**Background**

Many golfers want to walk the course but not carry, pull or steer a bag. They need a powered golf trolley that carries the bag and follows its player by itself. It goes to the club in an ordinary car. We plan to build 2,500 a year. Handset and charger are supplied separately.

**Goals**
- Follow a player who wears the handset, at up to 5.5 km/h and from up to 4 m away. It must also drive by remote control from 25 m, and be pushed by hand with a flat battery.
- Carry a 20 kg golf bag with a base about 220 mm across, without toppling, on slopes of 20° up, down and across.
- Cover 12 km on one charge.
- Keep to walking pace down a 12° slope, also with a full battery. It must stop on command or when the handset's signal is lost, and then stay put.
- Let the player set the grip height across 800 to 950 mm. The grip takes a push or pull of 100 N.

**Constraints**
- Electric drive: 24 V, motors rated at 440 W in total.
- At most 20 kg with the battery, which must come out for charging indoors.
- At most 650 mm wide in use. Folds without tools to within 650 × 600 × 450 mm.
- Used in rain, on wet grass and in sand. Splashing water from any side must do no harm (IPX4).
- Works cost at most €700, tooling share included.
- The maker is a mid-sized builder of powered leisure and mobility equipment. It has its own machining, metal fabrication, plastics and assembly shops. Contract foundries, moulders, toolmakers, finishers, gear cutters, electronics assemblers and cable makers are within reach.

The designer's answer:

**1. What the slopes and the bag ask**

I allow 17.7 kg for the trolley, so it weighs 37.7 kg laden, or 370 N. For grass I assume a rolling drag of a tenth of the weight.
- Up 20°: 127 N of slope plus 35 N of drag is 162 N. On wheels of 125 mm radius that is 10.1 N m each.
- Down 12° at 5.5 km/h: 77 N × 1.53 m/s = 118 W to get rid of.
- The bag's axis lies about 42° above level. Its foot presses down with about 143 N, and the upper support takes about 75 N.

**2. Steering without a steering gear**

Two driven wheels steer by their difference in speed, and two casters follow. One steered wheel would need its own actuator and would narrow the base. At the bag's middle, 270 mm from the axle, it would leave 157 mm of support to each side. The bag's middle is 446 mm up, so the bag alone would tip at 19°. Casters 344 mm apart leave 207 mm even when both trail inward, which gives 25°. A 220 mm bag lies on top of its supports, though, with its middle about 520 mm up and 320 mm from the axle: that leaves about 21°.

The 250 mm drive wheels lead and the 124 mm casters trail, so the large wheels meet ruts first. Downhill the trolley could pitch over its leading axle. A 74 mm wheel on an arm rides 51 mm above the ground there and catches it after about 11°.

**3. Finding the player for little money**

Two ultrasonic heads sit 430 mm apart and face the player. One degree of bearing changes the path by 7.5 mm, or 22 µs, about one period at 40 kHz. Cameras or scanners would also work, but the €700 aim rules them out. A radio link carries the remote control.

**4. Torque inside the wheel**

The bought frameless motor has a 92 × 16 mm stator and gives about 2.5 N m continuously. A direct drive of the same diameter would need nearly five times the stack for 12 N m, 77 mm, in a hub only 70 mm long. A planetary stage of 18, 36 and 90 teeth with a fixed carrier gives 5:1, so after losses each wheel has 12 N m rated and 24 N m peak against the 10.1 N m needed. At 6.5 km/h the rotor generates 0.28 × 72 = 20 V, just under an empty pack's 21 V.

The fixed axle is 42CrMo4, hollow for the leads. With all the weight on two wheels, 185 N acts 83 mm outside the clamp. That is 15 N m, or about 50 MPa in the 16 mm end with its 10 mm bore and its flat. A flat in the clamp's bore takes the torque reaction. A 30 × 30 × 3 mm beam of 6061-T6 joins both clamps.

**5. Folding into a car boot**

Upright and handle measure 378 and 382 mm between their hinges and ends. As one piece they would be 760 mm long and miss the 650 mm limit, so there is a middle hinge and a handle hinge. The front leg tucks under.

A smooth clamp would have to hold 43 N m per middle hinge: a 100 N pull at the grip, 600 mm above, plus the bag, shared by two. At 16 mm radius and a friction of 0.2 that takes 13 kN, or 21 N m on an M8 knob, too much for a hand. Face teeth with 20° flanks need only about 1 kN. There are 28 teeth, so the hinges set in steps of 12.9°. Two turns of a knob let the halves part by 2.3 mm.

The leg opens on to a stop. A sprung nylon flap hooks behind a catch and holds the leg out when the casters hang free. The bag's foot then gives 143 N × 236 mm = 34 N m, or about 970 N at the hook. The flap's tongue, 56 × 2.4 mm, sees 7 MPa of plain tension; the bending from the hook's offset is to be tested.

**6. A frame that takes screws and rain**

The base tubes and uprights are 22 × 3 mm aluminium. A steel tube of similar weight would have a 1 mm wall, with little thread for the housing's screws and rust at every hole. At 43 N m the upright sees 57 MPa. Tubes are bent soft, welded, then aged and powder coated. The hinge halves are glass-filled nylon, moulded and then bored, because a drafted socket would grip its tube at one end only.

Cost and volume set the tooling. The same left and right outer halves serve both pairs of hinges, so two tools do the work of four. One knob serves all four hinges.

**7. Housing, battery and water**

Tub and lid are moulded ASA, which stands sunlight. Thermoforming is cheaper to tool, but the battery bay, posts and ledges would all become extra pieces. The 25.9 V, 10.5 Ah pack lifts out from under the lid, and the bay drains through the floor. Each hub has a lip seal, an O-ring and a potted axle bore.

**8. Power, braking and leads**

- Supply: pack, 40 A fuse, switch, drive board. Both motors at peak draw about 36 A.
- While the motors brake, a chopper feeds a 5.6 Ω resistor under the beam above the full pack's 29.4 V: 29.4² / 5.6 = 154 W, against the 118 W needed.
- Each motor's lead leaves through its axle and a window in the beam to a keyed plug under the tub.
- Sensor leads run inside the arms, pass over the middle hinge and are tied to the base tubes. They plug into the front wall.

**Making**
- Tubes: sawn or bent, notched and drilled in jigs.
- Brackets, foot rest and stays: laser-cut 5052 sheet, folded where needed.
- Hinge halves, knobs, forks and rims: PA6-GF30 mouldings. Tyres: TPU moulded on to their rims.
- Motor shells, covers and rotor bells: die-cast, with the bearing seats turned.
- Axles and sun gears: turned and hobbed. Ring gears: sintered.
- Bought: motor sets, bearings, cells, connectors, sensor heads, screws, seals.

**Assembly and service**
1. Weld, age and coat the frames.
2. Fit the casters, bolt on the front leg, screw on its flap.
3. Build each motor on its axle and close it with six screws, which also hold the rim.
4. Pass the motor plugs through the beam, push in the axles, tighten the clamps.
5. Screw on the tub; fit boards, fuse, battery and lid.
6. Join uprights, cradle and handle with springs, knobs and screws.
7. Fit the anti-tip arm, cords and sensor leads; test on a slope.

For service, a wheel comes off after two screws and one plug.

**Check against the brief**
- 5.5 km/h: met on the level, 6.5 km/h. Uphill on a nearly empty pack it is to be tested. Down a long 12° slope with a full battery it is missed, because the drive slows to 4 km/h within a minute. That needs a resistor and heat sink for 118 W continuously, unless the buyer, still to be asked, agrees to 4 km/h.
- Following from 4 m, remote control from 25 m: to be tested.
- 20 kg up 20°: torque met, 10.1 of 12 N m. Grip on wet grass is probably missed, which a test must confirm, because uphill the weight shifts off the leading drive wheels. They keep at most 220 N, so the slope's 127 N alone needs a friction of at least 0.58, more than wet grass usually gives. The bag must move nearer the axle or the studs bite deeper.
- Bag with a 220 mm base: to be tested. The foot rest is about 238 mm across.
- Upright on 20°: to be tested, laden and empty. The bag alone has only 1° in hand, so the common centre of gravity has to be worked out first.
- 12 km: to be tested. The pack's 272 Wh allow 82 N on average; level drag is 37 N before losses.
- 12° descent: met for a minute, 154 W against 118 W. The resistor is rated at 200 W for a minute but 100 W continuously. At 118 W it would overheat, so within the minute the drive slows to 4 km/h: 77 N × 1.11 m/s = 85 W. Longer descents with a full battery are to be tested. The test must also show that the beam, its heat sink, does not soften the tub.
- Stop and stay put: stopping is to be tested, staying put is missed. The brake is electronic only, so switched off on a slope the trolley rolls. That saves a mechanical brake but can hurt someone, so each drive wheel needs a spring-applied parking brake of 12 N m, half as much again as the slope's 127 N × 0.125 m / 2 = 8 N m, freed by the drive or, for pushing, by a lever held at the grip. It costs weight and money. Its room beside the hub, its release by the drive and the lever's cable past two folding hinges have to be worked out.
- Pushing with a flat battery: to be tested. With the switch off, the wheels turn freely at walking pace. Above about 6 km/h the motors generate 18 V, which wakes the electronics and their brake. That is barely above 5.5 km/h, so this threshold must move closer to the empty pack's 21 V.
- Grip height: partly met, in steps only: 800, 879 and 948 mm. For these the handle tube is bent up by 5° at its two kinks. Without that bend only 857 and 929 mm would lie inside the range, with 776 and 990 mm just outside it. Whether three heights will do is an open question to the buyer; if not, the hinge needs finer teeth.
- 100 N at the grip: clamping force and upright calculated, the hinges' nylon teeth and sockets not yet, nor their creep; the whole frame is to be tested.
- 24 V, 440 W: met, two motors of 220 W.
- Mass: 17.7 kg before the parking brakes. They and their lever may add 2.3 kg, which is to be checked. Battery comes out: met.
- Width: met, 576 mm.
- Folded size: estimated at 576 × 573 × 450 mm, with no height to spare, to be tested. Tolerances can take it over the limit, so smaller knobs or a tighter fold must gain a few millimetres. Up to 23 mm of the length comes from the handle's upward bend. Folding needs no tools, but the trolley must be lifted.
- Splashing water, wet grass and sand: to be tested.
- €700: not costed; this is due before release, with tooling share and parking brakes. The ultrasonic heads, shared hinge tools, common knob and bought motor set serve it.

The model below does not yet have the parking brakes, which hold up its release.

design.py (build123d, millimetres) builds the pieces and their assembly, and ends with product, the parts list, where each made piece names the folder of its shop programs. Its other words: bodies: what moves as one, the first standing still; joins: how the copies of a body hold; joints: a tree, each at 0 in the pose drawn; stops: copies that meet at the end of a range; couples: gears, screws, belts and cables; followers: pushed along until they touch; rolls: how it runs on the floor; springs: their two ends; cables: drawn only; order: each copy with the way it comes from, and how far; show: about six seconds of the product at work; along: threaded on before the wire is fixed; bends: pressed aside as the other moves; limbs: a latch, tab or flap that bends as part of its piece; carries: the load of its use; yearly: how many are made in a year; spec: the ratings, loads, sizes and flows of such a product; drives: what moves each axis; tools: tool points with their payload. Part 1 of 4:

FILE: design.py
"""Follow-me golf trolley: a folding aluminium frame on two geared hub motors, two casters and an anti-tip wheel."""

import functools
import math

from build123d import *


# x runs along the drive axle, y forward to the casters; the origin lies on the floor under the axle's middle.
X, Y, Z = Vector(1, 0, 0), Vector(0, 1, 0), Vector(0, 0, 1)
CUT = Mode.SUBTRACT
SIDES = (-1, 1)  # left, right

# Axes
AXLE_Z = 125
LEG_PIVOT = Vector(0, 301, 177)
CASTER_X, CASTER_Y, CASTER_TRAIL, CASTER_R = 172, 690, 44, 62
KNEE = Vector(0, 165, 349)  # the middle hinge
HEAD = Vector(0, 3, 691)  # the hinge of the handle and the bag cradle
TAIL_PIVOT = Vector(0, -157, 176)
LID_PIVOT = Vector(0, 133, 256)

RAKE = 35  # of base tubes and uprights, from the vertical
TEETH = 28  # round each folding hinge
HANDLE_RISE, CRADLE_RISE, TAIL_DROP = 3 * 360 / TEETH, 50, 37
CASTER_TURN = {-1: 0, 1: 225}
WHEEL_TURN = {-1: 25, 1: 20}

# Screws that cut their own thread: pilot, clearance and head seat
PILOT_D, CLEAR_D, SEAT_D = 3.3, 4.6, 8.6
BOLT_HOLE, M8_FLATS, M8_HEAD = 8.4, 13, 5.3

# Fits, on the diameter
TIGHT, BEARING_TIGHT, BEARING_SLIP, TIGHT_IN_PLASTIC, KNURL_TIGHT, GLUE_GAP, WELD_GAP = 0.03, 0.01, 0.01, 0.2, 0.1, 0.08, 0.1
TUBE_TIGHT = 0.1  # of a tube in its bored nylon socket; its end is masked when it is coated

# Base
TUBE_D, BASE_WALL, LIGHT_WALL, TUBE_WALL = 22, 3, 2, 1.5
BEAM, BEAM_WALL, BEAM_END = 30, 3, 135
BEAM_WINDOW, BEAM_SCREW_X = (106, 30, 16), 70  # middle, length, width; just passes a motor's plug, as the beam carries the motor's torque here
RESISTOR_X, RESISTOR, RESISTOR_SCREW, RESISTOR_LUG = -80, (100, 23, 10), 44, 2.5  # the braking resistor under the beam
BASE_X, BASE_BEND, BASE_SCREW_Y = 54.5, 58, 66
BASE_Z = AXLE_Z + (BEAM - TUBE_D) / 2
STRUT_D, STRUT_Y, STRUT_LEAN = 18, 199, 5
SENSOR_LEAD, TIE_AT, TIE_Y, TIE_W = 3, 128, 165, 3.6  # the lead is tied to the base tube, below the knee and on the level run
MOUNT_L, MOUNT_EAR, MOUNT_SLIT, MOUNT_SCREW_Y, MOUNT_PLAY = 40, 28, 2, -21, 0.04  # the axles' clamps
MOUNT_CUT_X, MOUNT_CUT = 14, 4  # cross cuts that free the lower jaw from the weld
PLATE_T, PLATE_BEND = 4, 4
BRACKET_TOP, BRACKET_WEB, BRACKET_BACK, BRACKET_EYE = 206, (-34, 13), -48, 15  # web and back from the leg pivot
CATCH_AT, CATCH_W, CATCH_L, CATCH_H, CATCH_PLAY = -4, 32, 8, 10, 0.6  # under the flap, from the leg pivot
PIVOT_D, PIVOT_L, PIVOT_WASHER, BUSH_D, BUSH_FLANGE = 10, 90, 1.6, 12, (18, 1)  # the leg's shoulder screw and bushes

# Front leg
LEG_D, LEG_X, LEG_BEND, LEG_RISE, LEG_DROP = 20, 24, 45, 6, 33
LEG_START, LEG_CREST_Y, LEG_END = Vector(0, 320, 192), 503, Vector(0, 652, 222)
BLOCK_L, BLOCK_DEPTH, BLOCK_EYE = 60, 27, 12
FLAP_W, FLAP_L, FLAP_T, FLAP_FOOT, FLAP_RISE, FLAP_SCREWS = 56, 100, 4, 18, 13, ((-16, 2), (0, -3), (16, 2))
HOOK_GRIP, HOOK_T, HOOK_DRAFT, FLAP_TONGUE, FLAP_RIB_X, FLAP_RIB_T, FLAP_RIB_L = 4, 4, 4, 2.4, 20, 3.6, 34
NOSE_H, NOSE_Z, NOSE_Y = 40, 170, 612
CROSSBAR_Z = 177
REST_Y, REST_W, REST_T, REST_FLAT, REST_WING, REST_FLARE = 532, 30, 4, 44, 84, 33

# Casters
CUP_D, CUP_Z, CUP_H, CUP_POCKET_D, CUP_POCKET, CUP_BORE = 48, 152, 44, 43, 14, 24
CAP_RISE, CAP_SKIRT = 6, 6
CAP_BEAD, CAP_GROOVE = 0.35, (2.5, 5.5, 0.5)  # the cap snaps into a groove: from, to, deep
STEM_D, STEM_Z, STEM_L, STEM_HEAD_D, STEM_HEAD_H, STEM_GROOVE = 12, 124, 62, 18, 3, 9
FORK_HALF, FORK_WALL, FORK_SHELF, FORK_REACH, FORK_EYE = 26, 3.85, 138, 33, 13
CASTER_HALF, CASTER_BAND, CASTER_CELL, CASTER_HUB_D, CASTER_HUB_HALF, CASTER_NOTCHES = 16, 55, 30, 28, 13, 30

# Folding hinges; z from the face where the halves meet, outward
HINGE_D, OUTER_L, KNEE_L, HEAD_L = 38, 38, 37, 41
KNEE_X, HEAD_X = 73, 165
OUTER_SOCKET, UPRIGHT_KINK, UPRIGHT_X, UPRIGHT_BEND = 20, 80, 143, 130
UPRIGHT_FOOT_X, HANDLE_X = KNEE_X + OUTER_SOCKET, HEAD_X + OUTER_SOCKET
SOCKET_END, SOCKET_D, SOCKET_ROOT, SOCKET_FLARE, SOCKET_SCREWS, SOCKET_SEAT = 68, 29, 30.5, (33, 42), (38, 57), 13.5  # flare: width at the barrel's axis, length; slim, for an even wall
SOCKET_FLOOR, BORE_STOCK, SEAT_LEAD, SLEEVE_D, SLEEVE_L = 26, 0.5, 0.5, 5, 26  # and the sleeve nuts through socket and tube
CROSS_D, CROSS_DEPTH = 25, 15
RECESS, FLOOR_T, HUB_D, SPRING_POCKET = 16, 4, 16.4, 15
TOOTH_R, TOOTH_TIP, TOOTH_ROOT, TOOTH_FLANK = (14, 17.3), 0.9, 1.2, 20  # face teeth: tip and root from the face where they meet
SHROUD_H, SHROUD_GAP, PARTED = 3.6, 0.3, 2.3  # the rim round the teeth, and how far a slack hinge opens
STOP_R, STOP_L, STOP_HALF, FOLD = (8.3, 13.6), 10, 32, 16 * 360 / TEETH  # the end stop's lug: radii, length, half angle
KNOB_D, KNOB_H, KNOB_FLAT, KNOB_FINS, KNOB_FIN_PITCH, KNOB_BOSS, KNOB_TURNS, KNOB_OFF = 60, 18, 25, 7, 3.8, (23, 1.2), 2, 10
KNOB_BOLT_L, KNOB_BOLT_Z, KNOB_WASHER = 80, 9.7, 1.6

# Upper frame
ARM_Z, ARM_X, ARM_END_Y, ARM_BEND, ARM_HOLE_D, ARM_HOLE_AT = 435, 215, -64, 72, 7, 24
HANDLE_KINK, HANDLE_LIFT, HANDLE_L, HANDLE_TOP_X, HANDLE_BEND, GRIP_D, GRIP_FROM = 92, 5, 382, 110, 62, 31, 262
BOW_D, BOW_SLOPE, BOW_BEND = 18, 39, 165
BOSS_D, BOSS_L, BOSS_SPIGOT, BOSS_BORE, BOSS_GROOVE = 16, 14, 12, (9, 4), (12, 4.15)  # the cradle's pivots; diameter, length
KEEPER_Z, WAVE_GAP = -35, 0.7  # the screw that keeps a pivot in, and the room for its wave washer
EAR_T, EAR_W, EAR_KNEE, EAR_WING, EAR_FLARE = 3, 38, 28, 46, 16
PAD_W, PAD_L, PAD_H, PAD_SCREW, PAD_CORD, PAD_INSET = 50, 42, 13, 8, 13, 19
CORD_D, SLIDER_L, EAR_CORD = 4.5, 16, 11

# Anti-tip unit
TAIL_D, TAIL_SEAM_X, TAIL_END_X, JOURNAL_D, JOURNAL_L = 35, -5, 50, 27, 34
DOGS, DOG_W, DOG_H, DOG_BORE, DOG_LEAD, TAIL_PULL = 7, 4, 6, 14, 1, 6
TAIL_STOW = 2 * 360 / DOGS
ELBOW_L, ELBOW_WEB, TAIL_ARM_X, ELBOW_SOCKET, TAIL_SPRING_L = 67, 3.5, -53, 66, 18.2
ELBOW_FLOOR, ELBOW_PIN_AT, ELBOW_PIN = 24, 38, (6, 28)
TAIL_ARM_L, TAIL_ARM_BEND, TAIL_ARM_END = 146, 32, -15
STAY_T, STAY_BEND, STAY_KNEE_Y, STAY_X, STAY_ROOT_W, STAY_KNEE_W, STAY_TIP_W = 10, 12, -74, 22, 100, 72, 46
STAY_WINDOW = 12, 38  # from and to, behind the bend
STAY_RIB_X, STAY_RIB_L, STAY_RIB_H = 30, 35, 16  # under the tub
ROLLER_D, ROLLER_HALF, ROLLER_BAND, STUB_D = 74, 16, 29.5, 10

# Hub motor
MOTOR_X, MOTOR_L, COVER_T, COVER_D = 215, 70, 3, 130
SHELL_D, SHELL_BORE, SHELL_FLOOR, SHELL_BOSS_D, SHELL_BOSS, CAST_STOCK = 128, 122, 3, 42, 9, 0.4
LUGS, LUG_R, LUG_W, LUG_H = 6, 69, 9, 20
SPIGOT_Z, SEAL_GROOVE = 61.6, (63.2, 65.2, 119.7)  # from, to, diameter
AXLE_STEPS = ((17, 9), (20, 20), (15, 29), (12, 60.5), (10, 66.8))  # diameter, end
AXLE_START = BEAM_END - MOTOR_X
AXLE_END_D, AXLE_FLAT, AXLE_NOTCH, AXLE_RELIEF = 16, 7, (6.4, 6), (16.6, -14)  # notch: floor, length; relief: diameter, end
AXLE_BORE, AXLE_BORE_END, AXLE_WINDOW, AXLE_KEY = 10, 14, (14.5, 10, 6), (24.5, 8, 3)  # middle, length, width
MODULE, SUN_TEETH, PLANET_TEETH, RING_TEETH, PLANETS, BACKLASH = 1.25, 18, 36, 90, 3, 0.1
PLANET_R = MODULE * (SUN_TEETH + PLANET_TEETH) / 2
RING_Z, RING_W, RING_D, RING_RIDGES, RIDGE_H, PLANET_W, CARRIER_T = 46, 9, 121.4, 45, 0.14, 8, 4
SERRATION_MODULE, SERRATIONS, HOB_RUN_OUT, AXLE_NECK, NECK_R = 0.4, 28, 5.5, 10.1, 1  # between axle and carrier
POTTING_L, MOTOR_LEAD, PHASE_LEAD, HALL_LEAD = 15, 7, (5, -1.4), (2.6, 2.6)  # the bared cores: diameter, and place off the axle's middle
BELL_Z, BELL_T, BELL_D, YOKE_BORE, BELL_HUB_D = 42, 3, 104, 99, 28
SUN_SPIGOT_D, SUN_SPIGOT_L, SUN_BORE, SUN_W, CARRIER_SLEEVE_D = 18, 5.5, 14.5, 10.5, 14
STATOR_D, STACK, SLOTS, POLES = 92, (18, 34), 18, 20
STATOR_TOOTH, COIL_W, AIR_GAP, MAGNET_T = 6, 11, 0.5, 2
HALL_Z, HALL_D, HALL_BORE, HALL_SCREW_R, BOARD_T = 10.4, 102, 40, 25, 1.6

# Drive wheel
WHEEL_R, TREAD_R, TYRE_HALF, BAND_R, BAND_HALF = 125, 122, 29.5, 113.5, 27.5
RIM_CELLS, RIM_RINGS, RIM_RIB = 18, (66.8, 77, 85, 99), 2.6
STUDS, STUD_ROWS, STUD_ROW_PITCH, STUD_FOOT, STUD_TIP = 30, 3, 17.5, (6.4, 10), (0.6, 2.4)  # half sizes, round and across the tyre
RIM_Z = (LUG_H + MOTOR_L - COVER_T) / 2
RIM_PLAY, LIMITER_D, COVER_GAP = 0.3, 7, 0.3  # the screws clamp metal sleeves in the rim, and nothing else

# Housing: half width, front, rear and corner radius at the floor and at the rim
TUB_Z, RIM_TOP, WALL = 140, 256, 3
TUB_FLOOR, TUB_RIM = (190, 102, -60, 28), (204, 130, -119, 38)
PANEL_HALF, PANEL_TOP, PANEL_LEAN = 98, 240, 9  # the middle of the front wall stands more upright
FINGER_Y = -91  # so does the rear wall under the lid's notch, where the fingers go
PARTING_FROM, PARTING_R = 20, 260  # behind this the rim sweeps down on an arc
LID_WALL, LID_PANEL, LID_STEP, LID_SHOULDER = 2.6, 100, 2.5, 34
LID_CROWN = ((-106, 231), (-90, 240), (-60, 255), (-30, 268), (0, 279), (35, 288), (70, 293), (100, 293), (116, 290), (126, 284), (131, 277))
CAP_X, CAP_Y, CAP_R, CAP_POSTS, CAP_POST_Z = -157, 24, 40, ((-175, 55), (-175, 79)), 250  # the antenna cap
GUTTER_W, GUTTER_GAP = 6, 0.4  # the cap's ledge under the lid
BADGE_W, BADGE_L, BADGE_T, BADGE_AT, BADGE_SLOPE, BADGE_SCREW = 60, 30, 1, Vector(0, -18, 273.3), 21, (26, 11)
LID_HINGE_X, LID_HINGE_L, LID_HINGE_SCREW, LID_OPEN = 118, 36, (10, 8), 55
SWITCH_AT, LAMP_AT, PLUG_AT, SERVICE_AT = (145, 183), (119, 186), (56, 196), (0, 202)  # x and z on the front wall
DECK_Z, DECK_HALF, DECK_Y, DECK_POSTS, FUSE_AT, FUSE_D = 222, 158, (32, 116), ((-124, 56), (124, 56)), (104, 92), 22
MOTOR_SOCKET, CABLE_HOLE, DRAINS = (108, 76, 12.2), (-138, 50, 12), ((150, -42, 5), (150, 84, 5))  # x, y, diameter
BATTERY_AT, BATTERY_L, BATTERY_W, BATTERY_H, BATTERY_WALL, BATTERY_PLUG_X = Vector(0, -10, 156), 250, 78, 74, 2.5, 106
BAY_PLAY, KEY_X, KEY_H = 0.3, 40, 6  # a rib on the pack's back keeps it out the wrong way round
CLIP_X, CLIP_W, CLIP_T, CLIP_H, BARB_Z, BARB, LEDGE_PLAY, CLIP_PRESS = 134, 24, 2.5, 70, 49, 3, 0.5, 5  # the pack's two latches
BOARD_Y, BOARD_L, BOARD_W, BOARD_HOLES, SPREADER_T, BOARD_LIFT, STANDOFF_D, STACK_H = BASE_SCREW_Y, 170, 58, (80, 24), 2, 6, 4.2, 25
BOARD_PROPS = ((24.5, -24), (-12, 24))  # posts behind the ribbon and the service plug
SUPPLY_PLUG, MOTOR_PLUG, HALL_PLUG, RESISTOR_PLUG, RIBBON_AT = (80, -10), (72, 9.5), (66, -12), (-80, -10), (0, -23)  # on the drive board
DRIVER_NOTCH = (75, 17)  # in both ends of the logic board, over the power plugs: from x, half width
SENSOR_HEADER, SERVICE_HEADER, LAMP_HEADER, AERIAL_PLUG, HALL_PADS_R = (56, 14), (0, 17), (69, 7), (-52, 4), 24  # on the logic and Hall boards


def sin(degrees):
    return math.sin(math.radians(degrees))


def cos(degrees):
    return math.cos(math.radians(degrees))


def tan(degrees):
    return math.tan(math.radians(degrees))


def polar(r, degrees, z=0):
    return Vector(r * cos(degrees), r * sin(degrees), z)


def heading(degrees):
    """A direction in the side view, from straight ahead upward."""
    return Vector(0, cos(degrees), sin(degrees))


def place(origin, z_dir=Z, x_dir=None):
    return Plane(origin, x_dir=x_dir, z_dir=z_dir).location


# Features that many pieces share; each works on the part that is being built.


def turned(*outline, mode=Mode.ADD):
    """An outline of (radius, z) revolved about z."""
    with BuildSketch(Plane.XZ) as section:
        Polygon(*outline, align=None)
    return revolve(section.sketch, Axis.Z, mode=mode)


def peg(at, along, d, length, end_d=None, mode=Mode.ADD):
    """A round boss, or a hole; with end_d it is drafted."""
    plane = Plane(at, z_dir=along)
    add(Solid.make_cone(d / 2, end_d / 2, length, plane) if end_d else Solid.make_cylinder(d / 2, length, plane), mode=mode)


def hole(at, along, d, depth, end_d=None):
    peg(at, along, d, depth, end_d, CUT)


def slab(at, width, length, height, draft=0.0, radius=0.0, mode=Mode.ADD):
    """A block, rib or pocket that stands on a point or a plane; a negative height hangs it under."""
    plane = at if isinstance(at, Plane) else Plane(origin=at)
    ends = []
    for z in (0, height):
        less = abs(z) * tan(draft)
        with BuildSketch(plane.offset(z)) as end:
            if radius:
                RectangleRounded(width - 2 * less, length - 2 * less, radius - less)
            else:
                Rectangle(width - 2 * less, length - 2 * less)
        ends.append(end.sketch)
    return loft(ends, ruled=True, mode=mode) if draft else extrude(ends[0], height, dir=plane.z_dir, mode=mode)


def hexagon(z, flats, height, mode=Mode.ADD):
    with BuildSketch(Plane.XY.offset(z)) as section:
        RegularPolygon(flats / 2, 6, major_radius=False)
    extrude(section.sketch, height, dir=Z, mode=mode)


def around(shape, count, start=0):
    return [shape.rotate(Axis.Z, start + k * 360 / count) for k in range(count)]


def centre_line(corners, radius):
    """Straights from corner to corner, joined by bends of one radius."""
    edges, last = [], corners[0]
    for before, corner, after in zip(corners, corners[1:], corners[2:]):
        way_in, way_out = (corner - before).normalized(), (after - corner).normalized()
        setback = radius * tan(way_in.get_angle(way_out) / 2)
        start, end = corner - way_in * setback, corner + way_out * setback
        edges += [Edge.make_line(last, start), Edge.make_tangent_arc(start, way_in, end)]
        last = end
    return Wire([*edges, Edge.make_line(last, corners[-1])])


def tube(corners, radius, d, wall=None):
    with BuildSketch(Plane(corners[0], z_dir=corners[1] - corners[0])) as section:
        Circle(d / 2)
        if wall:
            Circle(d / 2 - wall, mode=CUT)
    sweep(section.sketch, centre_line(corners, radius))


def cope(at, along, d):
    """The fish mouth with which a tube sits on another."""
    hole(at - along.normalized() * 60, along, d, 120)


def pilots(holes):
    for at, along, d, depth in holes:
        hole(at, along, d, depth)


def k_factor(thick, radius):
    return 0.38 if radius <= thick else 0.43 if radius <= 3 * thick else 0.5


def allowance(thick, radius, angle):
    return math.radians(abs(angle)) * (radius + k_factor(thick, radius) * thick)


def folded(flat, thick, radius, bends):
    """Sheet from its flat, bent up along lines (x, angle) that run along y; the part at x = 0 stays flat."""
    sheet = Solid.extrude(flat.face(), Z * thick)
    for x, angle in bends:
        way, zone = math.copysign(1, x), allowance(thick, radius, angle)
        start = x - way * zone / 2
        hinge = Axis((start, 0, thick + radius), Y * -way)
        stays = sheet.split(Plane(X * start, z_dir=X * -way))
        flange = sheet.split(Plane(X * (start + way * zone), z_dir=X * way))
        roots = [f for f in stays.faces() if abs(f.center().X - start) < 1e-4]
        sheet = stays.fuse(*(Solid.revolve(f, angle, hinge) for f in roots), flange.translate(X * -way * zone).rotate(hinge, angle))
    add(sheet)


def on_flange(thick, radius, x, angle, out):
    """The underside of a folded flange, at a distance from the end of its bend; z points out of the metal, x along the flange."""
    way = math.copysign(1, x)
    along, normal = Vector(way * cos(angle), 0, sin(angle)), Vector(way * sin(angle), 0, -cos(angle))
    centre = Vector(x - way * allowance(thick, radius, angle) / 2, 0, thick + radius)
    return place(centre + normal * (thick + radius) + along * out, normal, along)


# Worked out from the sizes above
UP_RAKE = heading(90 + RAKE)
UPRIGHT_FOOT = KNEE + X * UPRIGHT_FOOT_X
UPRIGHT_CORNER = KNEE + X * UPRIGHT_X + UP_RAKE * ((KNEE.Y - HEAD.Y) / sin(RAKE))
UPRIGHT_KNEE = UPRIGHT_FOOT + UP_RAKE * UPRIGHT_KINK
UPRIGHT_WAY = (UPRIGHT_CORNER - UPRIGHT_KNEE).normalized()
ARM_ROOT = UPRIGHT_KNEE + UPRIGHT_WAY * ((ARM_Z - UPRIGHT_KNEE.Z) / UPRIGHT_WAY.Z)
HANDLE_WAY, TAIL_WAY = heading(180 - HANDLE_RISE), heading(180 + TAIL_DROP)
FLOOR_Z = TUB_Z + WALL


# ---------------------------------------------------------------- Base

BEAM_HOLES = [
    *((Vector(RESISTOR_X + s * RESISTOR_SCREW, 0, -BEAM / 2), Z, PILOT_D, 5) for s in SIDES),
    *((Vector(s * BEAM_SCREW_X, 0, BEAM / 2), -Z, PILOT_D, 5) for s in SIDES),
    *((Vector(s * BASE_X, BEAM / 2, BASE_Z - AXLE_Z), -Y, 4, 5) for s in SIDES),  # vents for the welds
]


def make_axle_beam():
    with BuildPart() as beam:
        with BuildSketch(Plane.YZ):
            RectangleRounded(BEAM, BEAM, BEAM_WALL + 0.5)
            RectangleRounded(BEAM - 2 * BEAM_WALL, BEAM - 2 * BEAM_WALL, 0.5, mode=CUT)
        extrude(amount=BEAM_END, both=True)
        with BuildSketch(Plane.XZ):
            with Locations(*((s * BEAM_WINDOW[0], 0) for s in SIDES)):
                SlotOverall(*BEAM_WINDOW[1:])
        extrude(amount=-BEAM, mode=CUT)
        pilots(BEAM_HOLES)
    return beam.part


def mount_bore(play):
    """Round with a flat below, like the axle's end; its x is the cart's y."""
    with BuildSketch() as bore:
        Circle((AXLE_END_D + play) / 2)
        with Locations((0, -AXLE_FLAT - play / 2)):
            Rectangle(AXLE_END_D, AXLE_END_D, align=(Align.CENTER, Align.MAX), mode=CUT)
    return bore.sketch


def mount_section(play):
    with BuildSketch() as section:
        with Locations(((BEAM / 2 - MOUNT_EAR) / 2, 0)):
            RectangleRounded(BEAM / 2 + MOUNT_EAR, BEAM, 2.5)
        add(mount_bore(play), mode=CUT)
    return section.sketch


def make_motor_mount():
    """The bore's flat takes the motor's torque, the slit clamp takes up the play, and a retaining screw keeps the axle in."""
    with BuildPart() as mount:
        extrude(Plane.YZ * mount_section(MOUNT_PLAY), MOUNT_L / 2, both=True)
        slab(Vector(0, -MOUNT_EAR / 2, -MOUNT_SLIT / 2), MOUNT_L, MOUNT_EAR, MOUNT_SLIT, mode=CUT)
        with BuildSketch(Plane.XY.offset(-MOUNT_SLIT / 2)):
            with Locations(*((s * MOUNT_CUT_X, -MOUNT_EAR) for s in SIDES)):
                SlotCenterToCenter(2 * MOUNT_EAR, MOUNT_CUT, rotation=90)
        extrude(amount=-BEAM, mode=CUT)
        hole((0, MOUNT_SCREW_Y, -BEAM / 2), Z, 5.5, BEAM / 2)
        hole((0, MOUNT_SCREW_Y, 0), Z, 5, BEAM / 2)  # M5 clamp screw
        hole((0, 0, -BEAM / 2), Z, 5, BEAM / 2)  # M5 retaining screw
    return mount.part


def socket_screws(root, way, out):
    """Where the two sleeve nuts of a hinge socket pass through its tube."""
    return [(root + way * r + out * TUBE_D / 2, -out, SLEEVE_D + 0.1, TUBE_D + 3) for r in SOCKET_SCREWS]


BASE_PATH = [Vector(0, BEAM / 2, BASE_Z), KNEE - UP_RAKE * ((KNEE.Z - BASE_Z) / cos(RAKE)), KNEE - UP_RAKE * SOCKET_FLOOR]
BASE_HOLES = [(Vector(0, BASE_SCREW_Y, TUB_Z), -Z, PILOT_D, 6), *socket_screws(KNEE, -UP_RAKE, X)]


def make_base_tube():
    with BuildPart() as base:
        tube(BASE_PATH, BASE_BEND, TUBE_D, BASE_WALL)
        pilots(BASE_HOLES)
    return base.part


STRUT_FOOT, STRUT_WAY = Vector(0, STRUT_Y, BASE_Z), heading(90 - STRUT_LEAN)
STRUT_L = (KNEE - STRUT_FOOT).dot(heading(RAKE)) / STRUT_WAY.dot(heading(RAKE))
STRUT_ENDS = (5, STRUT_L - 4)
STRUT_COPES = [(Vector(0, 0, 0), heading(STRUT_LEAN), TUBE_D), (Z * STRUT_L, heading(90 + RAKE + STRUT_LEAN), TUBE_D)]


def make_strut():
    with BuildPart() as strut:
        with BuildSketch(Plane.XY.offset(STRUT_ENDS[0])):
            Circle(STRUT_D / 2)
            Circle(STRUT_D / 2 - TUBE_WALL, mode=CUT)
        extrude(amount=STRUT_ENDS[1] - STRUT_ENDS[0])
        for mouth in STRUT_COPES:
            cope(*mouth)
    return strut.part


def channel_flat(half, web, cheek, pivot, bore):
    """A web with two cheeks. cheek: corners (depth under the web's face, y, radius); pivot: (depth, y)."""
    start = half - PLATE_T - PLATE_BEND
    shift = start + allowance(PLATE_T, PLATE_BEND, 90) - PLATE_T - PLATE_BEND
    with BuildSketch() as flat:
        Polygon((0, web[0]), *((shift + depth, y) for depth, y, _ in cheek), (0, web[1]), align=None)
        for depth, y, radius in cheek:
            if radius:
                fillet(flat.vertices().sort_by_distance((shift + depth, y, 0))[0], radius)
        with Locations((shift + pivot[0], pivot[1])):
            Circle(bore / 2, mode=CUT)
        mirror(about=Plane.YZ)
    return flat.sketch, [(s * (start + allowance(PLATE_T, PLATE_BEND, 90) / 2), 90) for s in SIDES]


BRACKET_HALF, BRACKET_DEEP = BASE_X - TUBE_D / 2, BRACKET_TOP - LEG_PIVOT.Z


def bracket_flat(bore=PIVOT_D):
    """The base's half of the leg hinge; it lies on its back, y from the pivot."""
    deep, (back, front) = BRACKET_DEEP, BRACKET_WEB
    cheek = [(10, back, 0), (10, BRACKET_BACK, 5), (deep + BRACKET_EYE, BRACKET_BACK, 10), (deep + BRACKET_EYE, front, 12)]
    outline, bends = channel_flat(BRACKET_HALF, BRACKET_WEB, cheek, (deep, 0), bore)
    return outline, PLATE_T, PLATE_BEND, bends


def make_leg_bracket():
    with BuildPart() as bracket:
        folded(*bracket_flat())
    return bracket.part


def catch_flat():
    with BuildSketch() as flat:
        RectangleRounded(CATCH_W, CATCH_L, 1.5)
    return flat.sketch


def make_leg_catch():
    """Stands on the bracket, so that the flap's hook pulls close to the flap's own plane."""
    with BuildPart() as catch:
        extrude(catch_flat(), CATCH_H)
    return catch.part


# ---------------------------------------------------------------- Front leg

LEG_WAY, LEG_UP, SLOPE_WAY, SLOPE_UP = heading(LEG_RISE), heading(90 + LEG_RISE), heading(-LEG_DROP), heading(90 - LEG_DROP)
LEG_CREST = LEG_START + LEG_WAY * ((LEG_CREST_Y - LEG_START.Y) / cos(LEG_RISE))
LEG_PATH = [LEG_START, LEG_CREST, LEG_CREST + SLOPE_WAY * ((LEG_END.Y - LEG_CREST_Y) / cos(LEG_DROP)), LEG_END]
REST_AT = LEG_CREST + SLOPE_WAY * ((REST_Y - LEG_CREST_Y) / cos(LEG_DROP)) + SLOPE_UP * LEG_D / 2
LEG_HOLES = [(REST_AT, -SLOPE_UP, PILOT_D, 6)]
BLOCK_DEEP = (LEG_START - LEG_PIVOT).dot(LEG_UP) + LEG_D / 2 + PLATE_T  # from the web's face to the pivot
BLOCK_TOP, BLOCK_HALF = LEG_PIVOT + LEG_UP * BLOCK_DEEP, LEG_X + LEG_D / 2 + PLATE_T
BLOCK_BACK = (BRACKET_WEB[1] + BLOCK_DEEP * sin(LEG_RISE)) / cos(LEG_RISE)  # this edge butts on the bracket's web and carries the bag
FLAP_AT = BLOCK_BACK + BLOCK_L - FLAP_FOOT / 2 - 2


def make_leg_tube():
    with BuildPart() as leg:
        tube(LEG_PATH, LEG_BEND, LEG_D, BASE_WALL)
        pilots(LEG_HOLES)
    return leg.part


def block_flat(bore=BUSH_D):
    """The leg's half of the hinge, round the ends of both tubes."""
    low, front = BLOCK_DEEP + BLOCK_EYE, BLOCK_BACK + BLOCK_L
    cheek = [(12, BLOCK_BACK, 0), (BLOCK_DEEP - BLOCK_EYE, -BLOCK_EYE, 11), (low, -BLOCK_EYE, 11), (low, 10, 8), (BLOCK_DEPTH, 24, 8), (BLOCK_DEPTH, front, 3)]
    outline, bends = channel_flat(BLOCK_HALF, (BLOCK_BACK, front), cheek, (BLOCK_DEEP, 0), bore)
    return outline, PLATE_T, PLATE_BEND, bends


def make_leg_block():
    with BuildPart() as block:
        folded(*block_flat())
        for x, y in FLAP_SCREWS:
            hole((x, FLAP_AT + y, 0), Z, 4, PLATE_T)  # M4
    return block.part


FLAP_ON = place(BLOCK_TOP + LEG_WAY * FLAP_AT, LEG_UP, X)
FLAP_HOOK = (FLAP_ON.inverse() * Pos(0, LEG_PIVOT.Y + CATCH_AT - CATCH_PLAY, BRACKET_TOP + CATCH_H - HOOK_GRIP)).position
FLAP_ROOT = -FLAP_FOOT / 2 - 2


def tongue(y, top=False):
    """A point (y, z) on the underside of the flap's tongue, or on its top."""
    return y, FLAP_T - FLAP_TONGUE * (not top) + (FLAP_ROOT - y) * tan(FLAP_RISE)


def flap_underside():
    return [(FLAP_FOOT, 0), (-FLAP_FOOT / 2, 0), tongue(FLAP_ROOT), tongue(-FLAP_L)]


def make_lock_flap():
    """A spring tongue; its hook drops behind the catch and keeps the leg open, also with the casters off the ground. The pull lies between tongue and ribs."""
    y, tip = FLAP_HOOK.Y, FLAP_HOOK.Z
    with BuildPart() as flap:
        with BuildSketch(Plane.YZ):
            Polygon(*flap_underside(), tongue(-FLAP_L, True), tongue(FLAP_ROOT, True), (FLAP_FOOT, FLAP_T), align=None)
        extrude(amount=FLAP_W, both=True)
        slab(Vector(0, (FLAP_FOOT - FLAP_L) / 2, 0), FLAP_W, FLAP_L, 30, 1, 10, Mode.INTERSECT)
        root = tongue(y)[1] + 1.6
        slab(Vector(0, y - HOOK_T / 2, tip), 2 * FLAP_RIB_X, HOOK_T, root - tip, -HOOK_DRAFT)
        for s in SIDES:
            with BuildSketch(Plane.YZ.offset(s * 9)):  # a gusset; its slant leads the hook over the catch
                Polygon((y - HOOK_T + 0.2, tip), (y - HOOK_T + 0.2, root), (y - 16, tongue(y - 16)[1] + 0.5), align=None)
            extrude(amount=1.1, both=True)
            with BuildPart():  # a rib beside the catch
                with BuildSketch(Plane.YZ.offset(s * FLAP_RIB_X)):
                    Polygon((y - 10, tongue(y - 10)[1] + 1), (y - HOOK_T - 1, tip - 1.5), (y + 6, tip - 2.5), (y + FLAP_RIB_L, tongue(y + FLAP_RIB_L)[1] + 0.3), align=None)
                extrude(amount=FLAP_RIB_T, both=True)
                slab(Vector(s * FLAP_RIB_X, y, root + 3), FLAP_RIB_T, FLAP_L, -root, 1, mode=Mode.INTERSECT)
        for x, along in FLAP_SCREWS:
            hole((x, along, 0), Z, 4.3, FLAP_T, 4.4)
    return flap.part


NOSE_W = 2 * LEG_X - LEG_D
NOSE_COPE = (Vector(0, CASTER_Y - NOSE_Y, CROSSBAR_Z - NOSE_Z), X, TUBE_D)
NOSE_L = CASTER_Y - NOSE_Y - 3


def make_nose():
    """A spacer bar between the leg tubes that carries the crossbar."""
    with BuildPart() as nose:
        with BuildSketch(Plane.XZ):
            Rectangle(NOSE_W, NOSE_H)
        extrude(amount=-NOSE_L)
        cope(*NOSE_COPE)
    return nose.part


CROSSBAR_END = CASTER_X - CUP_D / 2 + 4
CROSSBAR_COPES = [(X * s * CASTER_X, Z, CUP_D) for s in SIDES]
CROSSBAR_HOLES = [(Vector(CROSSBAR_END - 25, 0, -TUBE_D / 2), Z, 4, 6)]  # vent for the welds


def make_crossbar():
    with BuildPart() as bar:
        with BuildSketch(Plane.YZ):
            Circle(TUBE_D / 2)
            Circle(TUBE_D / 2 - BASE_WALL, mode=CUT)
        extrude(amount=CROSSBAR_END, both=True)
        for mouth in CROSSBAR_COPES:
            cope(*mouth)
        pilots(CROSSBAR_HOLES)
    return bar.part


REST_BEND = 12
REST_BENDS = [(s * REST_FLAT, REST_FLARE) for s in SIDES]


def pad_holes(x):
    with Locations((x, PAD_SCREW), (x, -PAD_SCREW)):
        Circle(CLEAR_D / 2, mode=CUT)


def rest_flat():
    end = REST_FLAT + allowance(REST_T, REST_BEND, REST_FLARE) / 2 + REST_WING
    with BuildSketch() as flat:
        RectangleRounded(2 * end, REST_W, 6)
        for s in SIDES:
            pad_holes(s * (end - PAD_INSET))
            with Locations((s * LEG_X, 0)):
                Circle(CLEAR_D / 2, mode=CUT)
    return flat.sketch, REST_T, REST_BEND, REST_BENDS


def make_foot_rest():
    with BuildPart() as rest:
        folded(*rest_flat())
    return rest.part


def rest_pad_body():
    with BuildPart() as body:
        slab(Vector(), PAD_L, PAD_W, PAD_H, 8, 9)
        fillet(body.edges().group_by(Axis.Z)[-1], 4)
    return body.part


def make_rest_pad():
    """Covers the end of a bag rest; the knots of the cord lie inside it."""
    with BuildPart() as pad:
        add(rest_pad_body())
        slab(Vector(), PAD_L - 5, PAD_W - 5, PAD_H - 2.5, 8, 6.5, CUT)
        for s in SIDES:
            peg((0, s * PAD_SCREW, 0), Z, 8, PAD_H - 2, 8.4)
            hole((0, s * PAD_SCREW, 0), Z, PILOT_D, PAD_H - 2.5, PILOT_D - 0.2)
            slab(Vector(PAD_L / 2 - 2, s * PAD_CORD, 0), 8, CORD_D + 1, CORD_D + 1.5, 2, mode=CUT)
    return pad.part


def make_cord_slider():
    """Keeps the two runs of a bag cord side by side; z runs along them."""
    with BuildPart() as slider:
        slab(Vector(), 3, 2 * PAD_CORD, SLIDER_L / 2, 1)
        for s in SIDES:
            peg((0, s * PAD_CORD, 0), Z, CORD_D + 4.5, SLIDER_L, CORD_D + 4)
            hole((0, s * PAD_CORD, 0), Z, CORD_D + 0.4, SLIDER_L, CORD_D + 0.1)
    return slider.part


STRAP_W, STRAP_L, STRAP_T, STRAP_CORD = 20, 112, 2, 3


def strap_flat():
    with BuildSketch() as flat:
        with Locations((0, 9 - STRAP_L / 2)):
            RectangleRounded(STRAP_W, STRAP_L, 2)
        Circle(STRAP_CORD / 2, mode=CUT)
    return flat.sketch


def make_pull_strap():
    with BuildPart() as strap:
        extrude(strap_flat(), STRAP_T)
    return strap.part


# ---------------------------------------------------------------- Casters

SWIVEL_BEARING, WHEEL_BEARING = (12, 28, 8), (8, 22, 7)  # 6001 and 608: bore, outside, width
UPPER_SEAT, CUP_SEAT_R = CUP_H - CUP_POCKET - SWIVEL_BEARING[2], (SWIVEL_BEARING[1] - BEARING_TIGHT) / 2


def make_caster_cup():
    r, seat, wide = CUP_D / 2, CUP_SEAT_R, SWIVEL_BEARING[2]
    pocket = CUP_H - CUP_POCKET
    with BuildPart() as cup:
        turned((seat + 0.5, 0), (r - 0.5, 0), (r, 0.5), (r, CUP_H), (CUP_POCKET_D / 2 + 0.5, CUP_H), (CUP_POCKET_D / 2, CUP_H - 0.5), (CUP_POCKET_D / 2, pocket),
               (seat + 0.5, pocket), (seat, pocket - 0.5), (seat, UPPER_SEAT), (CUP_BORE / 2, UPPER_SEAT), (CUP_BORE / 2, wide), (seat, wide), (seat, 0.5))
        hole(Z * (CUP_H - CAP_GROOVE[0]), -Z, CUP_POCKET_D + 2 * CAP_GROOVE[2], CAP_GROOVE[1] - CAP_GROOVE[0])
    return cup.part


def make_caster_cap():
    r, skirt, bead = CUP_D / 2, CUP_POCKET_D / 2 - 0.1, CUP_POCKET_D / 2 + CAP_BEAD
    with BuildPart() as cap:
        with BuildSketch(Plane.XZ):
            with BuildLine():
                Polyline((skirt - 1.6, 0), (skirt - 1.5, -CAP_SKIRT), (skirt - 0.3, -CAP_SKIRT), (bead, -CAP_GROOVE[0] - 1), (bead, -CAP_GROOVE[0] - 0.1), (skirt, -CAP_GROOVE[0] - 0.1), (skirt, 0),
                         (r, 0), (r - 0.1, 1.5))
                TangentArc((0, CAP_RISE), (r - 0.1, 1.5), tangent=(1, 0))
                Line((0, CAP_RISE), (0, CAP_RISE - 2.2))
                TangentArc((0, CAP_RISE - 2.2), (skirt - 1.6, 0), tangent=(1, 0))
            make_face()
        revolve(axis=Axis.Z)
    return cap.part


STEM_CLIP = CUP_Z + CUP_H - CUP_POCKET - STEM_Z


def make_caster_stem():
    """Knurled where it stands in the fork."""
    r = STEM_D / 2
    with BuildPart() as stem:
        turned((0, -STEM_HEAD_H), (STEM_HEAD_D / 2, -STEM_HEAD_H), (STEM_HEAD_D / 2, 0), (r, 0), (r, STEM_CLIP), (STEM_GROOVE / 2, STEM_CLIP),
               (STEM_GROOVE / 2, STEM_CLIP + 1.15), (r, STEM_CLIP + 1.15), (r, STEM_L - 0.8), (r - 0.8, STEM_L), (0, STEM_L))
    return stem.part


FORK_DRAFT, FORK_BOTTOM = 0.7, CASTER_R - FORK_EYE - 4
FORK_SEAT = FORK_HALF + (FORK_SHELF - CASTER_R + 7) * tan(FORK_DRAFT)  # under the axle's two heads


def fork_body(inset=0.0, top=FORK_SHELF, open_end=0.0, bottom=FORK_BOTTOM):
    """Round in front of the stem, flat at the sides, sloping out over the wheel."""
    slope = (CASTER_TRAIL + FORK_EYE + 0.7 - FORK_REACH) / (FORK_SHELF - CASTER_R)
    with BuildPart() as body:
        for z in (bottom, top):
            r = FORK_HALF - inset + (FORK_SHELF - z) * tan(FORK_DRAFT)
            with BuildSketch(Plane.XY.offset(z)):
                with BuildLine():
                    reach = FORK_REACH + open_end + (FORK_SHELF - z) * slope
                    Polyline((0, -r), (reach, -r), (reach, r), (0, r))
                    ThreePointArc((0, r), (-r, 0), (0, -r))
                make_face()
        loft(ruled=True)
    return body.part


def make_caster_fork(drilled=True):
    """Hollow, with a ribbed boss for the stem; z = 0 is the floor."""
    with BuildPart() as fork:
        add(fork_body())
        with BuildSketch(Plane.XZ):
            with BuildLine():
                eye = Vector(CASTER_TRAIL, CASTER_R)
                ends = eye + polar(FORK_EYE, 222), eye + polar(FORK_EYE, 0)
                Polyline(ends[1], (90, CASTER_R), (90, 160), (-40, 160), (-40, 122), (-FORK_HALF + 2, 118), ends[0])
                ThreePointArc(ends[0], eye + polar(FORK_EYE, 290), ends[1])
            make_face()
        extrude(amount=40, both=True, mode=Mode.INTERSECT)
        turned((0, FORK_SHELF), (FORK_HALF - 0.4, FORK_SHELF), (FORK_HALF - 0.6, CUP_Z - 2), (FORK_HALF - 1.5, CUP_Z - 1), (8.4, CUP_Z - 1), (8.2, CUP_Z), (0, CUP_Z))
        add(fork_body(FORK_WALL, FORK_SHELF - 3.5, 5), mode=CUT)
        hole((0, 0, FORK_SHELF - 4), Z, 2 * (FORK_HALF - FORK_WALL) - 0.6, CUP_Z - FORK_SHELF, 2 * (FORK_HALF - FORK_WALL) - 1.2)
        peg((0, 0, STEM_Z), Z, STEM_D + 7, CUP_Z - STEM_Z - 2, STEM_D + 7.8)
        for width, length in ((2 * FORK_HALF - 5, 2.6), (2.6, 2 * FORK_HALF - 5)):
            slab(Vector(0, 0, CUP_Z - 3), width, length, STEM_Z + 8 - CUP_Z, 1)
        hole((0, 0, STEM_Z), Z, STEM_D - 0.3, CUP_Z - STEM_Z, STEM_D - 0.9)
        if drilled:
            hole((0, 0, STEM_Z), Z, STEM_D - KNURL_TIGHT, CUP_Z - STEM_Z)
            hole((CASTER_TRAIL, -40, CASTER_R), Y, 8.2, 80)
    return fork.part


def make_caster_rim():
    seat, half = (WHEEL_BEARING[1] - TIGHT_IN_PLASTIC) / 2, CASTER_HALF - 1
    corner = (CASTER_CELL - 2.4) / 2 / cos(30)
    with BuildSketch(Plane.XY.offset(1.2)) as cells:
        with PolarLocations(CASTER_CELL, 6):
            Polygon(*(polar(corner, a) for a in (-90, -30, 30, 90, 150)), polar(corner, 150) + polar(6, 210), polar(corner, 210) + polar(6, 150), polar(corner, 210), align=None)
        for r, start in ((2 * CASTER_CELL, 0), (2 * CASTER_CELL * cos(30), 30)):
            with PolarLocations(r, 6, start):
                RegularPolygon(corner, 6, rotation=30 - start)
        Circle(CASTER_BAND - 3.2, mode=Mode.INTERSECT)
        Circle(CASTER_HUB_D / 2 + 0.3, mode=CUT)
    with BuildPart() as rim:
        turned((seat - 1.4, 0), (CASTER_BAND, 0), (CASTER_BAND - 0.3, half), (CASTER_BAND - 2.4, half), (CASTER_BAND - 2.6, CASTER_HUB_HALF), (seat + 0.5, CASTER_HUB_HALF),
               (seat, CASTER_HUB_HALF - 0.5), (seat, CASTER_HUB_HALF - WHEEL_BEARING[2]), (seat - 1.3, CASTER_HUB_HALF - WHEEL_BEARING[2]))
        extrude(cells.sketch, CASTER_HUB_HALF, dir=Z, taper=-1, mode=CUT)
        mirror(about=Plane.XY)
    return rim.part


def make_caster_tyre():
    half = CASTER_HALF - 1
    with BuildPart() as tyre:
        with BuildSketch(Plane.XZ) as section:
            Polygon((CASTER_BAND, 0), (CASTER_R, 0), (CASTER_R - 0.8, CASTER_HALF), (CASTER_BAND - 1.2, CASTER_HALF), (CASTER_BAND - 1.2, half), (CASTER_BAND - 0.3, half), align=None)
            fillet(section.vertices().sort_by_distance((CASTER_R, CASTER_HALF, 0))[0], 3)
        revolve(axis=Axis.Z)
        notch = slab(Vector(CASTER_R + 1, 0, 3), 5, 4, CASTER_HALF, -3, mode=Mode.PRIVATE)
        add(around(notch, CASTER_NOTCHES, 180 / CASTER_NOTCHES), mode=CUT)
        mirror(about=Plane.XY)
    return tyre.part


# ---------------------------------------------------------------- Folding hinges


def socket_bore(z, barrel_d, tube_d, end):
    """A tube's socket along x, as moulded; its floor follows the barrel."""
    with BuildPart() as bore:
        peg((0, 0, z), X, tube_d - 1.5, end, tube_d - 0.6)
        hole(Z * (z - tube_d), Z, barrel_d - 0.2, 2 * tube_d)
    return bore.part


def bored_seat(z, tube_d, floor, end):
    """The socket is bored, so that its tube is a press fit from end to end and butts on a step."""
    mouth = Vector(end, 0, z)
    hole(mouth, -X, tube_d + 2 * SEAT_LEAD, 2 * SEAT_LEAD, tube_d - 2 * SEAT_LEAD)
    hole(mouth, -X, tube_d - TUBE_TIGHT, end - floor)
    hole(mouth, -X, tube_d - BORE_STOCK, end - floor + BORE_STOCK)


def socketed(z0, z1, z, machined):
    """The barrel of a hinge half, with the socket for its tube, which flares into it."""
    wide, length = SOCKET_FLARE
    with BuildPart() as half:
        for x, across, high in ((0, wide, SOCKET_ROOT), (length, SOCKET_D + 0.6, SOCKET_D + 0.6), (SOCKET_END, SOCKET_D, SOCKET_D)):
            with BuildSketch(Plane((x, 0, z), x_dir=Y, z_dir=X)):
                Ellipse(across / 2, high / 2)
        loft(ruled=True)
        peg(Z * z0, Z, HINGE_D, z1 - z0)
        add(socket_bore(z, HINGE_D, TUBE_D, SOCKET_END), mode=CUT)
        if machined:
            bored_seat(z, TUBE_D, SOCKET_FLOOR, SOCKET_END)
        for r in SOCKET_SCREWS:
            hole((r, 0, z - SOCKET_SEAT), Z, SLEEVE_D + 0.2, 2 * SOCKET_SEAT)
            for s in SIDES:
                hole((r, 0, z + s * SOCKET_SEAT), Z * s, SEAT_D, 5, SEAT_D + 0.4)
    return half.part

def face_teeth(up, outside):
    """Radial teeth that point up or down; the two halves seat on their flanks alone, without play."""
    with BuildPart(mode=Mode.PRIVATE) as tooth:
        for r in (TOOTH_R[0] - 1, TOOTH_R[1] + 1):
            with BuildSketch(Plane.YZ.offset(r)):
                corners = [(r * tan(90 / TEETH) - z * tan(TOOTH_FLANK), up * z) for z in (-TOOTH_ROOT, TOOTH_TIP)]
                Polygon(*corners, *((-y, z) for y, z in corners[::-1]), align=None)
        loft(ruled=True)
        turned((TOOTH_R[0], -2), (outside, -2), (outside, 2), (TOOTH_R[0], 2), mode=Mode.INTERSECT)
    return around(tooth.part, TEETH, (up < 0) * 180 / TEETH)


def sector(radii, middle, half, z):
    with BuildSketch(Plane.XY.offset(z)) as outline:
        Polygon((0, 0), *(polar(2 * radii[1], middle + k * half) for k in (-1, 0, 1)), align=None)
        Circle(radii[1], mode=Mode.INTERSECT)
        Circle(radii[0], mode=CUT)
    return outline.sketch


def toothed_end(stop_at):
    """An inner half's face teeth inside their rim, the spring's pocket, and the stop, on which the outer half's lug ends just past the last tooth."""
    rim, half = TOOTH_R[1] + SHROUD_GAP, 180 - FOLD / 2 - STOP_HALF - 0.3
    hole(Z * -TOOTH_ROOT, Z, 2 * rim, TOOTH_ROOT + SHROUD_H, 2 * rim + 0.2)
    hole(Z * LUG_ROOM, Z, 2 * TOOTH_R[0] - 0.2, -LUG_ROOM - TOOTH_ROOT, 2 * TOOTH_R[0])
    add(face_teeth(1, rim + 0.3))
    extrude(sector((STOP_R[0], TOOTH_R[0] + 0.5), stop_at, half, -TOOTH_ROOT), TOOTH_ROOT + LUG_ROOM, taper=-0.6)
    extrude(sector((STOP_R[0] + 2.4, TOOTH_R[0] - 0.1), stop_at, half - 15, -TOOTH_ROOT), TOOTH_ROOT + LUG_ROOM, taper=0.6, mode=CUT)
    hole(Z * -RECESS, Z, SPRING_POCKET, RECESS + LUG_ROOM, SPRING_POCKET + 0.3)
    hole(Z * -RECESS, -Z, BOLT_HOLE, FLOOR_T)


def nut_pocket():
    with BuildSketch(Plane.XY.offset(HINGE_FLOOR)) as pocket:
        RegularPolygon((M8_FLATS - TIGHT_IN_PLASTIC) / 2, 6, major_radius=False)
    extrude(pocket.sketch, -10, taper=-0.6, mode=CUT)


KNEE_SOCKET, HEAD_SOCKET, CROSS_SCREW, HINGE_FLOOR = BASE_X - KNEE_X, UPRIGHT_X - HEAD_X, 7 - KNEE_L, -RECESS - FLOOR_T
LUG_ROOM = TOOTH_ROOT - STOP_L - 0.4
HINGE_WEB = LUG_ROOM - 3
CROSS_SEAT, KEEPER_SEAT = (Vector(0.6 - HINGE_D / 2, 0, z) for z in (CROSS_SCREW, KEEPER_Z))
KNOB_Z = OUTER_L + KNOB_WASHER


def cored(length, hub_d, hub_l, ribs):
    """The hollow behind an inner half's web, less its hub and ribs."""
    with BuildPart() as hollow:
        peg(Z * -length, Z, HINGE_D - 6, length + HINGE_WEB, HINGE_D - 6.6)
        hole(Z * HINGE_WEB, -Z, max(hub_d + 0.8, SPRING_POCKET + 6.4), HINGE_WEB - HINGE_FLOOR, max(hub_d + 0.4, SPRING_POCKET + 6))
        hole(Z * HINGE_FLOOR, -Z, hub_d + 0.4, hub_l, hub_d - 0.2)
        add(ribs, mode=CUT)
    return hollow.part


def make_knee_body(machined=True):
    """The inner half of a middle hinge: it takes the base tube, the cross tube and the knob's nut."""
    with BuildPart() as rib:  # eight of them hold the cross tube, and end its way in
        slab(Vector(13, 0, HINGE_WEB), 9, 2.8, -KNEE_L - HINGE_WEB, 0.6)
        hole(Z * -KNEE_L, Z, CROSS_D + 0.45, CROSS_DEPTH, CROSS_D + 0.05)
    with BuildPart() as body:
        add(socketed(-KNEE_L, SHROUD_H, KNEE_SOCKET, machined))
        toothed_end(0)
        add(cored(KNEE_L, 18.6, 7, around(rib.part, 8, 22.5)), mode=CUT)
        nut_pocket()
        hole(CROSS_SEAT + X * 4, -X, CLEAR_D, 6)
        hole(CROSS_SEAT, -X, SEAT_D, 2)
    return body.part


def make_head_body(machined=True):
    """The inner half of a handle hinge: it takes the upright, the knob's nut and the cradle's pivot."""
    with BuildPart() as rib:
        slab(Vector(13.5, 0, HINGE_WEB), 8, 2.6, -HEAD_L - HINGE_WEB, 0.6)
    with BuildPart() as body:
        add(socketed(-HEAD_L, SHROUD_H, HEAD_SOCKET, machined))
        toothed_end(180)
        add(cored(HEAD_L, BOSS_D + 6.5, HEAD_L + HINGE_FLOOR, around(rib.part, 4, 45)), mode=CUT)
        nut_pocket()
        hole(Z * -HEAD_L, Z, BOSS_D + 0.55, BOSS_L - 0.4, BOSS_D + 0.25)
        hole(Z * -HEAD_L, Z, BOSS_D + 1.6, 0.8, BOSS_D)
        hole(KEEPER_SEAT, -X, SEAT_D, 2)
        if machined:
            hole(KEEPER_SEAT, X, 4, HINGE_D / 2)  # M4
    return body.part


def make_right_hinge_socket(machined=True):
    """The outer half of a middle or handle hinge. The knob presses its face teeth into the inner half's; undone, a spring parts them, as the tubes flex."""
    floor = TOOTH_ROOT + FLOOR_T
    with BuildPart() as rib:
        slab(Vector(12, 0, floor), 11, 2.4, OUTER_L - floor, 0.6)
    with BuildPart() as hollow:
        peg(Z * floor, Z, HINGE_D - 6.8, OUTER_L - floor, HINGE_D - 6)
        hole(Z * floor, Z, HUB_D + 0.8, OUTER_L - floor, HUB_D)
        add(around(rib.part, 6, 30), mode=CUT)
    with BuildPart() as half:
        add(socketed(SHROUD_H + SHROUD_GAP, OUTER_L, OUTER_SOCKET, machined))
        peg(Z * TOOTH_ROOT, Z, 2 * TOOTH_R[1], FLOOR_T)
        add(face_teeth(-1, TOOTH_R[1]))
        extrude(sector(STOP_R, FOLD / 2, STOP_HALF, TOOTH_ROOT), -STOP_L, taper=0.6)
        add(hollow.part, mode=CUT)
        hole(Z * TOOTH_ROOT, Z, BOLT_HOLE + 0.3, FLOOR_T)
        hole(Z * floor, Z, BOLT_HOLE + 0.3, OUTER_L - floor, BOLT_HOLE + 1.1)
    return half.part


def make_left_hinge_socket(machined=True):
    with BuildPart() as half:
        add(mirror(make_right_hinge_socket(machined), Plane.XZ, mode=Mode.PRIVATE))
    return half.part


KNOB_EDGE = 4


def make_knob():
    """Five-sided, with a row of fins on each side and a round boss; moulded round its bolt's head. z = 0 is the face that presses on the washer."""
    r = KNOB_D / 2
    with BuildPart() as knob:
        with BuildSketch(Plane.XY.offset(KNOB_EDGE)) as outline:
            RegularPolygon(KNOB_FLAT, 5, major_radius=False, rotation=36)
            with PolarLocations(KNOB_FLAT, 5):
                with GridLocations(0, KNOB_FIN_PITCH, 1, KNOB_FINS):
                    Rectangle(14, 1.9)
        extrude(amount=KNOB_H, taper=1)
        with BuildSketch(Plane.XZ):
            with BuildLine():
                boss, top = KNOB_BOSS[0] / 2, KNOB_H + KNOB_BOSS[1]
                Polyline((0, top), (0, KNOB_EDGE), (r, KNOB_EDGE), (r - 0.2, 9))
                TangentArc((r - 0.2, 9), (r - 5, 14.5), tangent=(-0.2, 5))
                TangentArc((boss + 0.2, KNOB_H - 0.8), (r - 5, 14.5), tangent=(9, -1))
                Line((boss + 0.2, KNOB_H - 0.8), (boss, KNOB_H))
                TangentArc((0, top), (boss, KNOB_H), tangent=(1, 0))
            make_face()
        revolve(axis=Axis.Z, mode=Mode.INTERSECT)
        with BuildPart(mode=Mode.PRIVATE) as hollow:
            turned((9.7, KNOB_EDGE), (r - 2.6, KNOB_EDGE), (r - 2.9, 9), (r - 6, 12), (9.9, 14.6))
            with BuildSketch(Plane.XY.offset(KNOB_EDGE)):
                RegularPolygon(KNOB_FLAT - 2.2, 5, major_radius=False, rotation=36)
            extrude(amount=KNOB_H, taper=1, mode=Mode.INTERSECT)
        add(hollow.part, mode=CUT)
        peg(Vector(), Z, 19.2, KNOB_EDGE, 19.4)
        hexagon(KNOB_BOLT_Z, M8_FLATS, M8_HEAD, CUT)
        hole(Vector(), Z, 8, KNOB_BOLT_Z)
    return knob.part


CROSS_END = KNEE_X - KNEE_L + CROSS_DEPTH
CROSS_HOLES = [(Vector(s * (KNEE_X + CROSS_SCREW), 0, CROSS_D / 2), -Z, PILOT_D, 5) for s in SIDES]


def make_cross_tube():
    with BuildPart() as cross:
        with BuildSketch(Plane.YZ):
            Circle(CROSS_D / 2)
            Circle(CROSS_D / 2 - LIGHT_WALL, mode=CUT)
        extrude(amount=CROSS_END, both=True)
        pilots(CROSS_HOLES)
    return cross.part


# ---------------------------------------------------------------- Upper frame and handle


def sided(point, side):
    return Vector(side * point.X, point.Y, point.Z)


UPRIGHT_PATH = [UPRIGHT_FOOT + UP_RAKE * SOCKET_FLOOR, UPRIGHT_KNEE, UPRIGHT_CORNER, HEAD + X * UPRIGHT_X - Z * SOCKET_FLOOR]
UPRIGHT_HOLES = [*socket_screws(UPRIGHT_FOOT, UP_RAKE, X), *socket_screws(HEAD + X * UPRIGHT_X, -Z, X)]


def make_right_upright():
    with BuildPart() as upright:
        tube(UPRIGHT_PATH, UPRIGHT_BEND, TUBE_D, BASE_WALL)
        pilots(UPRIGHT_HOLES)
    return upright.part


def make_left_upright():
    with BuildPart() as upright:
        add(mirror(make_right_upright(), Plane.YZ, mode=Mode.PRIVATE))
    return upright.part


ARM_PATH = [ARM_ROOT + X * 3, Vector(ARM_X, ARM_ROOT.Y, ARM_Z), Vector(ARM_X, ARM_END_Y, ARM_Z)]
ARM_COPE = (ARM_ROOT, UPRIGHT_WAY, TUBE_D)
ARM_HOLES = [(ARM_ROOT + X * ARM_HOLE_AT + Y * TUBE_D / 2, -Y, ARM_HOLE_D, 6)]  # the sensor lead comes out here


def make_right_sensor_arm():
    with BuildPart() as arm:
        tube(ARM_PATH, ARM_BEND, TUBE_D, TUBE_WALL)
        cope(*ARM_COPE)
        pilots(ARM_HOLES)
    return arm.part


def make_left_sensor_arm():
    with BuildPart() as arm:
        add(mirror(make_right_sensor_arm(), Plane.YZ, mode=Mode.PRIVATE))
    return arm.part


# Bent up at the kinks, so that three steps of the hinge span the grip's range; up is -z here
HANDLE_HALF = [Vector(HANDLE_X, SOCKET_FLOOR), Vector(HANDLE_X, HANDLE_KINK), Vector(HANDLE_TOP_X, HANDLE_KINK) + heading(-HANDLE_LIFT) * (HANDLE_L - HANDLE_KINK)]
HANDLE_PATH = [*HANDLE_HALF, *(sided(p, -1) for p in HANDLE_HALF[::-1])]
HANDLE_HOLES = [spot for s in SIDES for spot in socket_screws(X * s * HANDLE_X, Y, X * s)]
GRIP_END = HANDLE_HALF[1] + (HANDLE_HALF[2] - HANDLE_HALF[1]) * ((GRIP_FROM - HANDLE_KINK) / (HANDLE_L - HANDLE_KINK))
GRIP_PATH = [GRIP_END, *HANDLE_PATH[2:4], sided(GRIP_END, -1)]


def make_handle_tube():
    with BuildPart() as handle:
        tube(HANDLE_PATH, HANDLE_BEND, TUBE_D, LIGHT_WALL)
        pilots(HANDLE_HOLES)
    return handle.part


def make_grip():
    """A length of foam tube, blown on over the handle."""
    with BuildPart() as grip:
        tube(GRIP_PATH, HANDLE_BEND, GRIP_D, (GRIP_D - TUBE_D) / 2)
        chamfer([face.outer_wire().edge() for face in grip.faces().filter_by(GeomType.PLANE)], 2)
    return grip.part


EAR_X = HEAD_X - HEAD_L - WAVE_GAP - EAR_T  # the ears' inner faces
BOW_END = X * EAR_X + polar(BOW_D / 2 / tan(90 - BOW_SLOPE) + 2, BOW_SLOPE)
BOW_PATH = [BOW_END, Y * -EAR_X * tan(BOW_SLOPE), sided(BOW_END, -1)]
BOW_HOLES = [(Vector(0, BOW_PATH[1].Y + BOW_BEND / cos(BOW_SLOPE) - BOW_BEND, -BOW_D / 2), Z, 3, 4)]  # vent for the welds


def make_bow():
    with BuildPart() as bow:
        tube(BOW_PATH, BOW_BEND, BOW_D, TUBE_WALL)
        Box(2 * EAR_X, 400, 2 * BOW_D, mode=Mode.INTERSECT)
        pilots(BOW_HOLES)
    return bow.part


EAR_BEND = 6
